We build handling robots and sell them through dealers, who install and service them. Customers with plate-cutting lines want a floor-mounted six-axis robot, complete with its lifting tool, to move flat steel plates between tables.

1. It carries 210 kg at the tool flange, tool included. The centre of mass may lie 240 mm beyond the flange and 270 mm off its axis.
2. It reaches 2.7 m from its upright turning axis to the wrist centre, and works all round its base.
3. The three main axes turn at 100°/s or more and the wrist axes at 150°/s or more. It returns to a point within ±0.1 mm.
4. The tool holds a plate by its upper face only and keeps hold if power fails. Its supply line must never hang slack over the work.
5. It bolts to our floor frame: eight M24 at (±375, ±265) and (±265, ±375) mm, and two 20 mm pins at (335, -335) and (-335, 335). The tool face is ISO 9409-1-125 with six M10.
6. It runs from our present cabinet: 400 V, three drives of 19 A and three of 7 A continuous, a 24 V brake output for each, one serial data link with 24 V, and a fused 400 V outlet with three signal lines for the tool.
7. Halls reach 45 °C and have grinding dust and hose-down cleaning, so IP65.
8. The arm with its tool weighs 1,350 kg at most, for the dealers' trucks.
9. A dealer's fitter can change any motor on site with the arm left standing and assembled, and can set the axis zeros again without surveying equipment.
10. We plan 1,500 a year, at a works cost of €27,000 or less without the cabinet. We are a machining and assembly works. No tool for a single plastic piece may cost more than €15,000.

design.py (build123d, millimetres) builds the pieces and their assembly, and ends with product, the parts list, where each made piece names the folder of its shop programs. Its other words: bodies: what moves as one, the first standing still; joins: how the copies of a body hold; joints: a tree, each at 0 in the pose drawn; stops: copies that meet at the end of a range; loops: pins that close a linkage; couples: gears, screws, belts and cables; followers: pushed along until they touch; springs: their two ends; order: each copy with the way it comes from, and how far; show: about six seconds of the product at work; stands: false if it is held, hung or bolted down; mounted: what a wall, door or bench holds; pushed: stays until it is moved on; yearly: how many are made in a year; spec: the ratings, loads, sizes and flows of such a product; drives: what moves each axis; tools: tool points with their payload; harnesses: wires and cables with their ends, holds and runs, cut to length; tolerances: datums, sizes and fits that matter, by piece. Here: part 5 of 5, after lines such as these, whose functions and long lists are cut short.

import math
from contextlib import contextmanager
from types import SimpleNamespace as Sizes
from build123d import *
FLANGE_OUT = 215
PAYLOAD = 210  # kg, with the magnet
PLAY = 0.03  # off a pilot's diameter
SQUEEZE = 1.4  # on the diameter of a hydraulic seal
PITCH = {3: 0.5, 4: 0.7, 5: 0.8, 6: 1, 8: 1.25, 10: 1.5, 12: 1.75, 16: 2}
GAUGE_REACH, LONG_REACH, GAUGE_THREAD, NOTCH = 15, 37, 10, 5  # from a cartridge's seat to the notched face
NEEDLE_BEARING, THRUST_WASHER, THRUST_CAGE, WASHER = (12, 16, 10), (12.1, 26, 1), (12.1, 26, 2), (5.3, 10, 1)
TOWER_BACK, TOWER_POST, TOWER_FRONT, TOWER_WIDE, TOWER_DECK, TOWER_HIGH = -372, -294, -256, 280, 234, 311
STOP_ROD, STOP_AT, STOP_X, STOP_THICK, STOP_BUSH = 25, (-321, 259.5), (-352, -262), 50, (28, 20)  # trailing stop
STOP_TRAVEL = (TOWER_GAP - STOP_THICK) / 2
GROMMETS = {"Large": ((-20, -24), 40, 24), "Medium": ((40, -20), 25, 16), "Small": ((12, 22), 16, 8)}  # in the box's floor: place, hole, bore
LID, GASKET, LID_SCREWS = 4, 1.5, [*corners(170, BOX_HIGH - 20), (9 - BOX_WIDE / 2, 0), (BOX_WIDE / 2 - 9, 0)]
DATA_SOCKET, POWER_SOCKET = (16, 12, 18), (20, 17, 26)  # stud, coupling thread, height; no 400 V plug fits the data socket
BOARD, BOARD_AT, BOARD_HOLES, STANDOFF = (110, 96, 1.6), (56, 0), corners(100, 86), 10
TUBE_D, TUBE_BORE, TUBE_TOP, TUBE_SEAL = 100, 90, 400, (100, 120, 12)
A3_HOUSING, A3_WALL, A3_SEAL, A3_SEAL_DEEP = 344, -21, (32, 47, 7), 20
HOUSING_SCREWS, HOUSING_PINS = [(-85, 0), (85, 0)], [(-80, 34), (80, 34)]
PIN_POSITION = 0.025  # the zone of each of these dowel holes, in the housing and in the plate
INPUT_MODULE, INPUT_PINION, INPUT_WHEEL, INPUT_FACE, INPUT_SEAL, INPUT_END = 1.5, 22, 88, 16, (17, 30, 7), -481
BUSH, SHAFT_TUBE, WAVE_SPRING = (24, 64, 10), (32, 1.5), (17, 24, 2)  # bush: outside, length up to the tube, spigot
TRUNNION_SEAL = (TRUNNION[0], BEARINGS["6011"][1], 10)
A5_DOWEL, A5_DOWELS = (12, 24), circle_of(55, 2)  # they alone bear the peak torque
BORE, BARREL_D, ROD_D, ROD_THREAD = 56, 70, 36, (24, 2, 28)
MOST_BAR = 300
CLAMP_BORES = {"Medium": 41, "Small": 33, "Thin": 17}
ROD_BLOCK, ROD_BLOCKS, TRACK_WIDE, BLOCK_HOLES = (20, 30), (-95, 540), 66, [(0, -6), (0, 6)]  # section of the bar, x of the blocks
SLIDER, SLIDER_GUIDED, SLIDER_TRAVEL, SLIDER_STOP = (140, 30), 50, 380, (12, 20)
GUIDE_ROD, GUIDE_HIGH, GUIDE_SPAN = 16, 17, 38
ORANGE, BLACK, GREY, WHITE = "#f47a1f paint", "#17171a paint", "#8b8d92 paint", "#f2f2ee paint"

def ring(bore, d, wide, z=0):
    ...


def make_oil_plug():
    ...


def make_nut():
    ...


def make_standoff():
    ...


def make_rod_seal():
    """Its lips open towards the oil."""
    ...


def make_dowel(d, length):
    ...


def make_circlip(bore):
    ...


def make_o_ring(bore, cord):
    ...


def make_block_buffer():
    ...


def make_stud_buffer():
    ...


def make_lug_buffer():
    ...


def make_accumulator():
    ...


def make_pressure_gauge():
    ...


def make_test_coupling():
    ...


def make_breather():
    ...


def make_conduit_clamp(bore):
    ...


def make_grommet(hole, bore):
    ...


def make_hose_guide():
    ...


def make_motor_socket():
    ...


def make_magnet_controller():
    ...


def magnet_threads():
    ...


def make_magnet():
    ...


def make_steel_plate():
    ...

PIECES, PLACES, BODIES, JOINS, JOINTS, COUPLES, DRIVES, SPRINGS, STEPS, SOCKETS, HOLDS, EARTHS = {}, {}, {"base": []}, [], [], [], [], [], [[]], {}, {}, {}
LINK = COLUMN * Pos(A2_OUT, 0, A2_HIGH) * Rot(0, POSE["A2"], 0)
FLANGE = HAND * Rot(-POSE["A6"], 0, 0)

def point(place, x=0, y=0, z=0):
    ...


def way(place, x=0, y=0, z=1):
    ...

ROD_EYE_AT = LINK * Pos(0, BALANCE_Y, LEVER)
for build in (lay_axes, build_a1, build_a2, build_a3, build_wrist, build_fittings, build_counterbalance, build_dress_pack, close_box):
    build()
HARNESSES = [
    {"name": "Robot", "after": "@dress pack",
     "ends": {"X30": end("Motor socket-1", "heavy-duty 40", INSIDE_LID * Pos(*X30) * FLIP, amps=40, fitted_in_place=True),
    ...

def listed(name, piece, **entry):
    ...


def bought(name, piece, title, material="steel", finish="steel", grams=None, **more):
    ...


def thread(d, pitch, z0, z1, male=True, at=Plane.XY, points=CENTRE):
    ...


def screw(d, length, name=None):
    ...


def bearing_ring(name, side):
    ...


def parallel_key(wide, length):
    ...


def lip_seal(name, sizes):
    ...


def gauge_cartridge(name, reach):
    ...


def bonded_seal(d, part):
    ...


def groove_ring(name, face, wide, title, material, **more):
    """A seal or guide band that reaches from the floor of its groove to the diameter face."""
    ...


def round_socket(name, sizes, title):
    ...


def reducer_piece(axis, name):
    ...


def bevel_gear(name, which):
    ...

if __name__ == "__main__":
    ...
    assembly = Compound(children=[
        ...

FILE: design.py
        *reducer_piece("A1", "main bearing"),  # A1 main bearing
        *reducer_piece("A1", "main seal"),  # A1 main seal
        *reducer_piece("A2", "pin ring"),  # A2 pin ring
        *reducer_piece("A2", "carrier"),  # A2 carrier
        *reducer_piece("A2", "cycloid disc"),  # A2 cycloid disc
        *reducer_piece("A2", "crank"),  # A2 crank
        *reducer_piece("A2", "crank bearing"),  # A2 crank bearing
        *reducer_piece("A2", "needle cage"),  # A2 needle cage
        *reducer_piece("A2", "main bearing"),  # A2 main bearing
        *reducer_piece("A2", "main seal"),  # A2 main seal
        *reducer_piece("A3", "pin ring"),  # A3 pin ring
        *reducer_piece("A3", "carrier"),  # A3 carrier
        *reducer_piece("A3", "cycloid disc"),  # A3 cycloid disc
        *reducer_piece("A3", "crank"),  # A3 crank
        *reducer_piece("A3", "crank bearing"),  # A3 crank bearing
        *reducer_piece("A3", "needle cage"),  # A3 needle cage
        *reducer_piece("A3", "main bearing"),  # A3 main bearing
        *reducer_piece("A3", "main seal"),  # A3 main seal
        *reducer_piece("A4", "pin ring"),  # A4 pin ring
        *reducer_piece("A4", "carrier"),  # A4 carrier
        *reducer_piece("A4", "cycloid disc"),  # A4 cycloid disc
        *reducer_piece("A4", "crank"),  # A4 crank
        *reducer_piece("A4", "crank bearing"),  # A4 crank bearing
        *reducer_piece("A4", "needle cage"),  # A4 needle cage
        *reducer_piece("A4", "main bearing"),  # A4 main bearing
        *reducer_piece("A4", "main seal"),  # A4 main seal
        *reducer_piece("A5", "pin ring"),  # A5 pin ring
        *reducer_piece("A5", "carrier"),  # A5 carrier
        *reducer_piece("A5", "cycloid disc"),  # A5 cycloid disc
        *reducer_piece("A5", "crank"),  # A5 crank
        *reducer_piece("A5", "crank bearing"),  # A5 crank bearing
        *reducer_piece("A5", "needle cage"),  # A5 needle cage
        *reducer_piece("A5", "main bearing"),  # A5 main bearing
        *reducer_piece("A5", "main seal"),  # A5 main seal
        *reducer_piece("A6", "pin ring"),  # A6 pin ring
        *reducer_piece("A6", "carrier"),  # A6 carrier
        *reducer_piece("A6", "cycloid disc"),  # A6 cycloid disc
        *reducer_piece("A6", "crank"),  # A6 crank
        *reducer_piece("A6", "crank bearing"),  # A6 crank bearing
        *reducer_piece("A6", "needle cage"),  # A6 needle cage
        *reducer_piece("A6", "main bearing"),  # A6 main bearing
        *reducer_piece("A6", "main seal"),  # A6 main seal
        *bevel_gear("A5", 0),  # A5 bevel pinion
        *bevel_gear("A5", 1),  # A5 bevel wheel
        *bevel_gear("A6 first", 0),  # A6 first bevel pinion
        *bevel_gear("A6 first", 1),  # A6 first bevel wheel
        *bevel_gear("A6 second", 0),  # A6 second bevel pinion
        *bevel_gear("A6 second", 1),  # A6 second bevel wheel
        *bearing_ring("6801", "inner"),  # Bearing 6801 inner
        *bearing_ring("6801", "outer"),  # Bearing 6801 outer
        *bearing_ring("6003", "inner"),  # Bearing 6003 inner
        *bearing_ring("6003", "outer"),  # Bearing 6003 outer
        *bearing_ring("6203", "inner"),  # Bearing 6203 inner
        *bearing_ring("6203", "outer"),  # Bearing 6203 outer
        *bearing_ring("6006", "inner"),  # Bearing 6006 inner
        *bearing_ring("6006", "outer"),  # Bearing 6006 outer
        *bearing_ring("6206", "inner"),  # Bearing 6206 inner
        *bearing_ring("6206", "outer"),  # Bearing 6206 outer
        *bearing_ring("6011", "inner"),  # Bearing 6011 inner
        *bearing_ring("6011", "outer"),  # Bearing 6011 outer
        *bearing_ring("61820", "inner"),  # Bearing 61820 inner
        *bearing_ring("61820", "outer"),  # Bearing 61820 outer
        *bearing_ring("NNF5007", "inner"),  # Bearing NNF5007 inner
        *bearing_ring("NNF5007", "outer"),  # Bearing NNF5007 outer
        *bearing_ring("NNF5010", "inner"),  # Bearing NNF5010 inner
        *bearing_ring("NNF5010", "outer"),  # Bearing NNF5010 outer
        *bought("Steel plate", make_steel_plate(), "hot-rolled steel plate 1100 x 260 x 6", finish="#77787c paint", prop=True),  # Steel plate
        *bought("Needle bearing", ring(NEEDLE_BEARING[0] + PLAY, *NEEDLE_BEARING[1:]), "needle bearing HK1210, 12 x 16 x 10"),  # Needle bearing
        *bought("Circlip", make_circlip(40), "bore circlip DIN 472 40 x 1.75, groove 42.5 x 1.85", "spring steel", "blackened spring steel", 5, flexible=True),  # Circlip
        *bought("Thrust washer", ring(*THRUST_WASHER), "hardened thrust washer AS1226, 12 x 26 x 1"),  # Thrust washer
        *bought("Thrust cage", ring(*THRUST_CAGE), "axial needle cage AXK1226, 12 x 26 x 2"),  # Thrust cage
        *bought("Wave spring", ring(*WAVE_SPRING), "wave spring washer 17 x 24, 3 high when free"),  # Wave spring
        *bought("Rod seal", make_rod_seal(), "hydraulic rod seal 36 x 46 x 7.3, U-ring of NBR with back-up ring, 400 bar", "rubber NBR", "black rubber"),  # Rod seal
        *groove_ring("Wiper", ROD_D - SQUEEZE, 4.8, "rod wiper 36 x 44 x 5, NBR", "rubber NBR"),  # Wiper
        *groove_ring("Piston seal", BORE + SQUEEZE, 4, "hydraulic piston seal 56 x 45 x 4.2 for one-piece pistons, NBR ring with step-cut slide ring, 500 bar", "rubber NBR"),  # Piston seal
        *groove_ring("Rod band", ROD_D + 2 * PLAY, 6.1, "slit guide band 36 x 39 x 6.1, PTFE with bronze", "PTFE", flexible=True),  # Rod band
        *groove_ring("Piston band", BORE - 2 * PLAY, 6.1, "slit guide band 56 x 53 x 6.1, PTFE with bronze", "PTFE", flexible=True),  # Piston band
        *bonded_seal(12, "ring"),  # Bonded seal M12 ring
        *bonded_seal(12, "lip"),  # Bonded seal M12 lip
        *bonded_seal(22, "ring"),  # Bonded seal M22 ring
        *bonded_seal(22, "lip"),  # Bonded seal M22 lip
        *bought("Test coupling", make_test_coupling(), "test coupling M16x2 with check valve and cap, stud M12x1.5, 630 bar", finish="zinc steel", threads=thread(12, 1.5, 0, -10)),  # Test coupling
        *bought("Bursting plug", make_oil_plug(), "screw plug M18x1.5 with seal and bursting disc, 330 bar", finish="zinc steel", threads=thread(18, 1.5, 0, -12)),  # Bursting plug
        *bought("Breather", make_breather(), "breather M6 with sintered filter", "brass", "brass", threads=thread(6, 1, 0, -5)),  # Breather
        *bought("Accumulator", make_accumulator(), "diaphragm accumulator 0.95 l, 330 bar, nitrogen", finish=BLACK, grams=4800, threads=thread(22, 1.5, 0, -14)),  # Accumulator
        *bought("Pressure gauge", make_pressure_gauge(), "pressure gauge 63 mm, 400 bar, back entry M12x1.5", grams=110, threads=thread(12, 1.5, 0, -10)),  # Pressure gauge
        *bought("Oil plug", make_oil_plug(), "screw plug DIN908 M18x1.5 with seal", finish="zinc steel", threads=thread(18, 1.5, 0, -12)),  # Oil plug
        *gauge_cartridge("Gauge cartridge", GAUGE_REACH),  # Gauge cartridge
        *gauge_cartridge("Long gauge cartridge", LONG_REACH),  # Long gauge cartridge
        *bought("Lug buffer", make_lug_buffer(), "stop buffer cap, polyurethane", "TPU", "#c8622a plastic"),  # Lug buffer
        *bought("Block buffer", make_block_buffer(), "stop block 52 x 30 x 40, steel with bonded polyurethane faces", finish="black plastic"),  # Block buffer
        *bought("Stud buffer", make_stud_buffer(), "stop buffer 20 x 6 with stud M6", "TPU", "black plastic", threads=thread(6, 1, 0, -6)),  # Stud buffer
        *bought("Medium conduit clamp", make_conduit_clamp(CLAMP_BORES["Medium"]), "hinged conduit clamp, medium, polyamide", "PA6", "black plastic"),  # Medium conduit clamp
        *bought("Small conduit clamp", make_conduit_clamp(CLAMP_BORES["Small"]), "hinged conduit clamp, small, polyamide", "PA6", "black plastic"),  # Small conduit clamp
        *bought("Thin conduit clamp", make_conduit_clamp(CLAMP_BORES["Thin"]), "hinged conduit clamp, thin, polyamide", "PA6", "black plastic"),  # Thin conduit clamp
        *bought("Large grommet", make_grommet(*GROMMETS["Large"][1:]), "split cable grommet, large, for an 8 mm wall", "rubber NBR", "black rubber"),  # Large grommet
        *bought("Medium grommet", make_grommet(*GROMMETS["Medium"][1:]), "split cable grommet, medium, for an 8 mm wall", "rubber NBR", "black rubber"),  # Medium grommet
        *bought("Small grommet", make_grommet(*GROMMETS["Small"][1:]), "split cable grommet, small, for an 8 mm wall", "rubber NBR", "black rubber"),  # Small grommet
        *bought("Guide rod", make_dowel(GUIDE_ROD, ROD_BLOCKS[1] - ROD_BLOCKS[0]), "precision shaft 16 h8 x 635, hard-anodised aluminium", "aluminium", "aluminium"),  # Guide rod
        *bought("Hose guide", make_hose_guide(), "sliding hose guide with trumpet mouths, bore 26", "PA6", "black plastic"),  # Hose guide
        *bought("Motor socket", make_motor_socket(), "heavy-duty bulkhead socket 24 B with earthed frame and six modules, each 3 x 40 A and 4 x 10 A, 830 V", "aluminium", GREY),  # Motor socket
        *round_socket("Data socket", DATA_SOCKET, "M12 A-coded, 4 pins, 60 V 4 A"),  # Data socket
        *round_socket("Supply socket", POWER_SOCKET, "M17, 5 pins and earth, 630 V 14 A"),  # Supply socket
        *round_socket("Tool socket", POWER_SOCKET, "M17, 2 female contacts and earth, 630 V 14 A"),  # Tool socket
        *bought("Standoff", make_standoff(), "male-female hexagon standoff M3 x 10 + 4, brass", "brass", "brass", threads=thread(3, 0.5, 0, -LID) + thread(3, 0.5, STANDOFF, STANDOFF - 7, False)),  # Standoff
        *bought("Magnet controller", make_magnet_controller(), "pulse controller for electro-permanent magnets, 400 V, IP65", "aluminium", GREY, grams=1900),  # Magnet controller
        *bought("Magnet", make_magnet(), "electro-permanent lifting magnet 340 x 140, 300 kg", finish="#f0a040 paint", grams=32000, threads=[t for at in magnet_threads() for t in thread(10, PITCH[10], 0, -20, False, at)]),  # Magnet
        *lip_seal("Tube seal", TUBE_SEAL),  # Tube seal
        *lip_seal("A3 pinion seal", A3_SEAL),  # A3 pinion seal
        *lip_seal("Input seal", INPUT_SEAL),  # Input seal
        *lip_seal("Trunnion seal", TRUNNION_SEAL),  # Trunnion seal
        *listed("Washer M5", ring(*WASHER), bought="ISO7089 M5"),  # Washer M5
        *listed("Earth nut", make_nut(), bought="ISO4032 M6"),  # Earth nut
        *screw(6, 25, "Earth screw"),  # Earth screw
        *listed("Dowel 8x20", make_dowel(8, 20), bought="ISO2338 8x20"),  # Dowel 8x20
        *listed("Dowel 10x20", make_dowel(10, 20), bought="ISO2338 10x20"),  # Dowel 10x20
        *bought("Dowel 12x24", make_dowel(*A5_DOWEL), "hardened dowel pin 12 m6 x 24, steel, ISO 8734"),  # Dowel 12x24
        *bought("Stop rod", make_dowel(STOP_ROD, TOWER_WIDE), "precision shaft 25 h6 x 280, hardened and hard-chromed", finish="chrome"),  # Stop rod
        *bought("Stop bush", ring(STOP_ROD + 2 * PLAY, *STOP_BUSH), "wrapped composite bush 25 x 28 x 20, steel lined with PTFE"),  # Stop bush
        *parallel_key(4, 10),  # Key 4x10
        *parallel_key(4, 14),  # Key 4x14
        *parallel_key(5, 14),  # Key 5x14
        *parallel_key(6, 16),  # Key 6x16
        *parallel_key(6, 20),  # Key 6x20
        *listed("O-ring 21", make_o_ring(21, 3), bought="ORING 21x3"),  # O-ring 21
        *listed("O-ring 51", make_o_ring(51, 3), bought="ORING 51x3"),  # O-ring 51
        *listed("O-ring 90", make_o_ring(90, 3), bought="ORING 90x3"),  # O-ring 90
        *listed("O-ring 125", make_o_ring(125, 3), bought="ORING 125x3"),  # O-ring 125
        *screw(3, 6),  # Screw M3x6
        *screw(4, 10),  # Screw M4x10
        *screw(5, 10),  # Screw M5x10
        *screw(5, 12),  # Screw M5x12
        *screw(5, 16),  # Screw M5x16
        *screw(5, 20),  # Screw M5x20
        *screw(5, 25),  # Screw M5x25
        *screw(5, 35),  # Screw M5x35
        *screw(6, 16),  # Screw M6x16
        *screw(6, 20),  # Screw M6x20
        *screw(8, 16),  # Screw M8x16
        *screw(8, 20),  # Screw M8x20
        *screw(8, 30),  # Screw M8x30
        *screw(8, 35),  # Screw M8x35
        *screw(8, 110),  # Screw M8x110
        *screw(8, 140),  # Screw M8x140
        *screw(10, 16),  # Screw M10x16
        *screw(10, 25),  # Screw M10x25
        *screw(10, 30),  # Screw M10x30
        *screw(10, 45),  # Screw M10x45
        *screw(10, 50),  # Screw M10x50
        *screw(10, 55),  # Screw M10x55
        *screw(10, 60),  # Screw M10x60
        *screw(10, 70),  # Screw M10x70
        *screw(10, 180),  # Screw M10x180
        *screw(12, 25),  # Screw M12x25
        *screw(12, 35),  # Screw M12x35
        *screw(12, 55),  # Screw M12x55
        *screw(12, 150),  # Screw M12x150
        *screw(16, 45),  # Screw M16x45
        *screw(16, 55),  # Screw M16x55
        *screw(16, 60),  # Screw M16x60
        *screw(16, 65),  # Screw M16x65
    ])

product = {
    "name": "Six-axis industrial robot, 210 kg, with lifting magnet",
    "yearly": 1500,
    "pieces": PIECES,
    "bodies": BODIES,
    # Screws and the piston rod's threads go in with thread locker, and the joint faces of oil rooms and the connector box with liquid gasket
    # Keys, standard dowels and shaft seals are pressed by their own oversize, and drawn at their nominal size
    "joins": JOINS,
    "joints": JOINTS,
    "loops": [{"between": ["rod", "link"], "at": point(ROD_EYE_AT), "axis": way(LINK, 0, 1, 0)}],
    "couples": COUPLES,
    "stops": [{"joint": "trailing stop", "at": side * STOP_TRAVEL, "between": ["Trailing stop-1", "Base frame-1"]} for side in (-1, 1)]
    + [{"joint": "hose return", "at": at, "between": ["Slider-1", stop]} for at, stop in ((0, "Rod block-1"), (SLIDER_TRAVEL, "Slider stop-1"))],
    "springs": SPRINGS,
    "followers": [{"joint": "trailing stop", "between": ["Trailing stop-1", "Lug buffer-1"], "pushed": True}],
    "drives": sorted(DRIVES, key=lambda drive: drive["joint"]),
    "tools": [{"on": "Tool flange-1", "at": point(FLANGE, FLANGE_OUT), "payload_kg": PAYLOAD}],
    "harnesses": HARNESSES,
    "tolerances": {name: {"features": [{"at": [x, y, 2], "size": "H7", "position": PIN_POSITION} for x, y in HOUSING_PINS]} for name in ("Wrist housing", "Bearing plate")},
    "order": STEPS[0],
    "show": [{"move": {"A2": -38, "A3": 15, "A5": 23}, "seconds": 1},
             {"move": {"A1": -190, "A2": -48, "A3": 25, "A5": 23, "A6": -90}, "seconds": 1.8},
             {"move": {"A2": -20, "A3": 5, "A4": 60, "A5": -35}, "seconds": 1},
             {"move": {"A1": 0, "A2": -30, "A3": 15, "A4": 0, "A5": 15, "A6": 0}, "seconds": 1.8},
             {"move": {"A2": 0, "A3": 0, "A5": 0}, "seconds": 0.8}],
    "stands": False,
    "mounted": ["Base frame-1"],
    "spec": {"grams": 1150000,
             "loads": [{"in": "Barrel-1", "bar": MOST_BAR}, {"on": "Tool flange-1", "newtons": round(9.81 * PAYLOAD), "way": [0, 0, -1]}]},
}
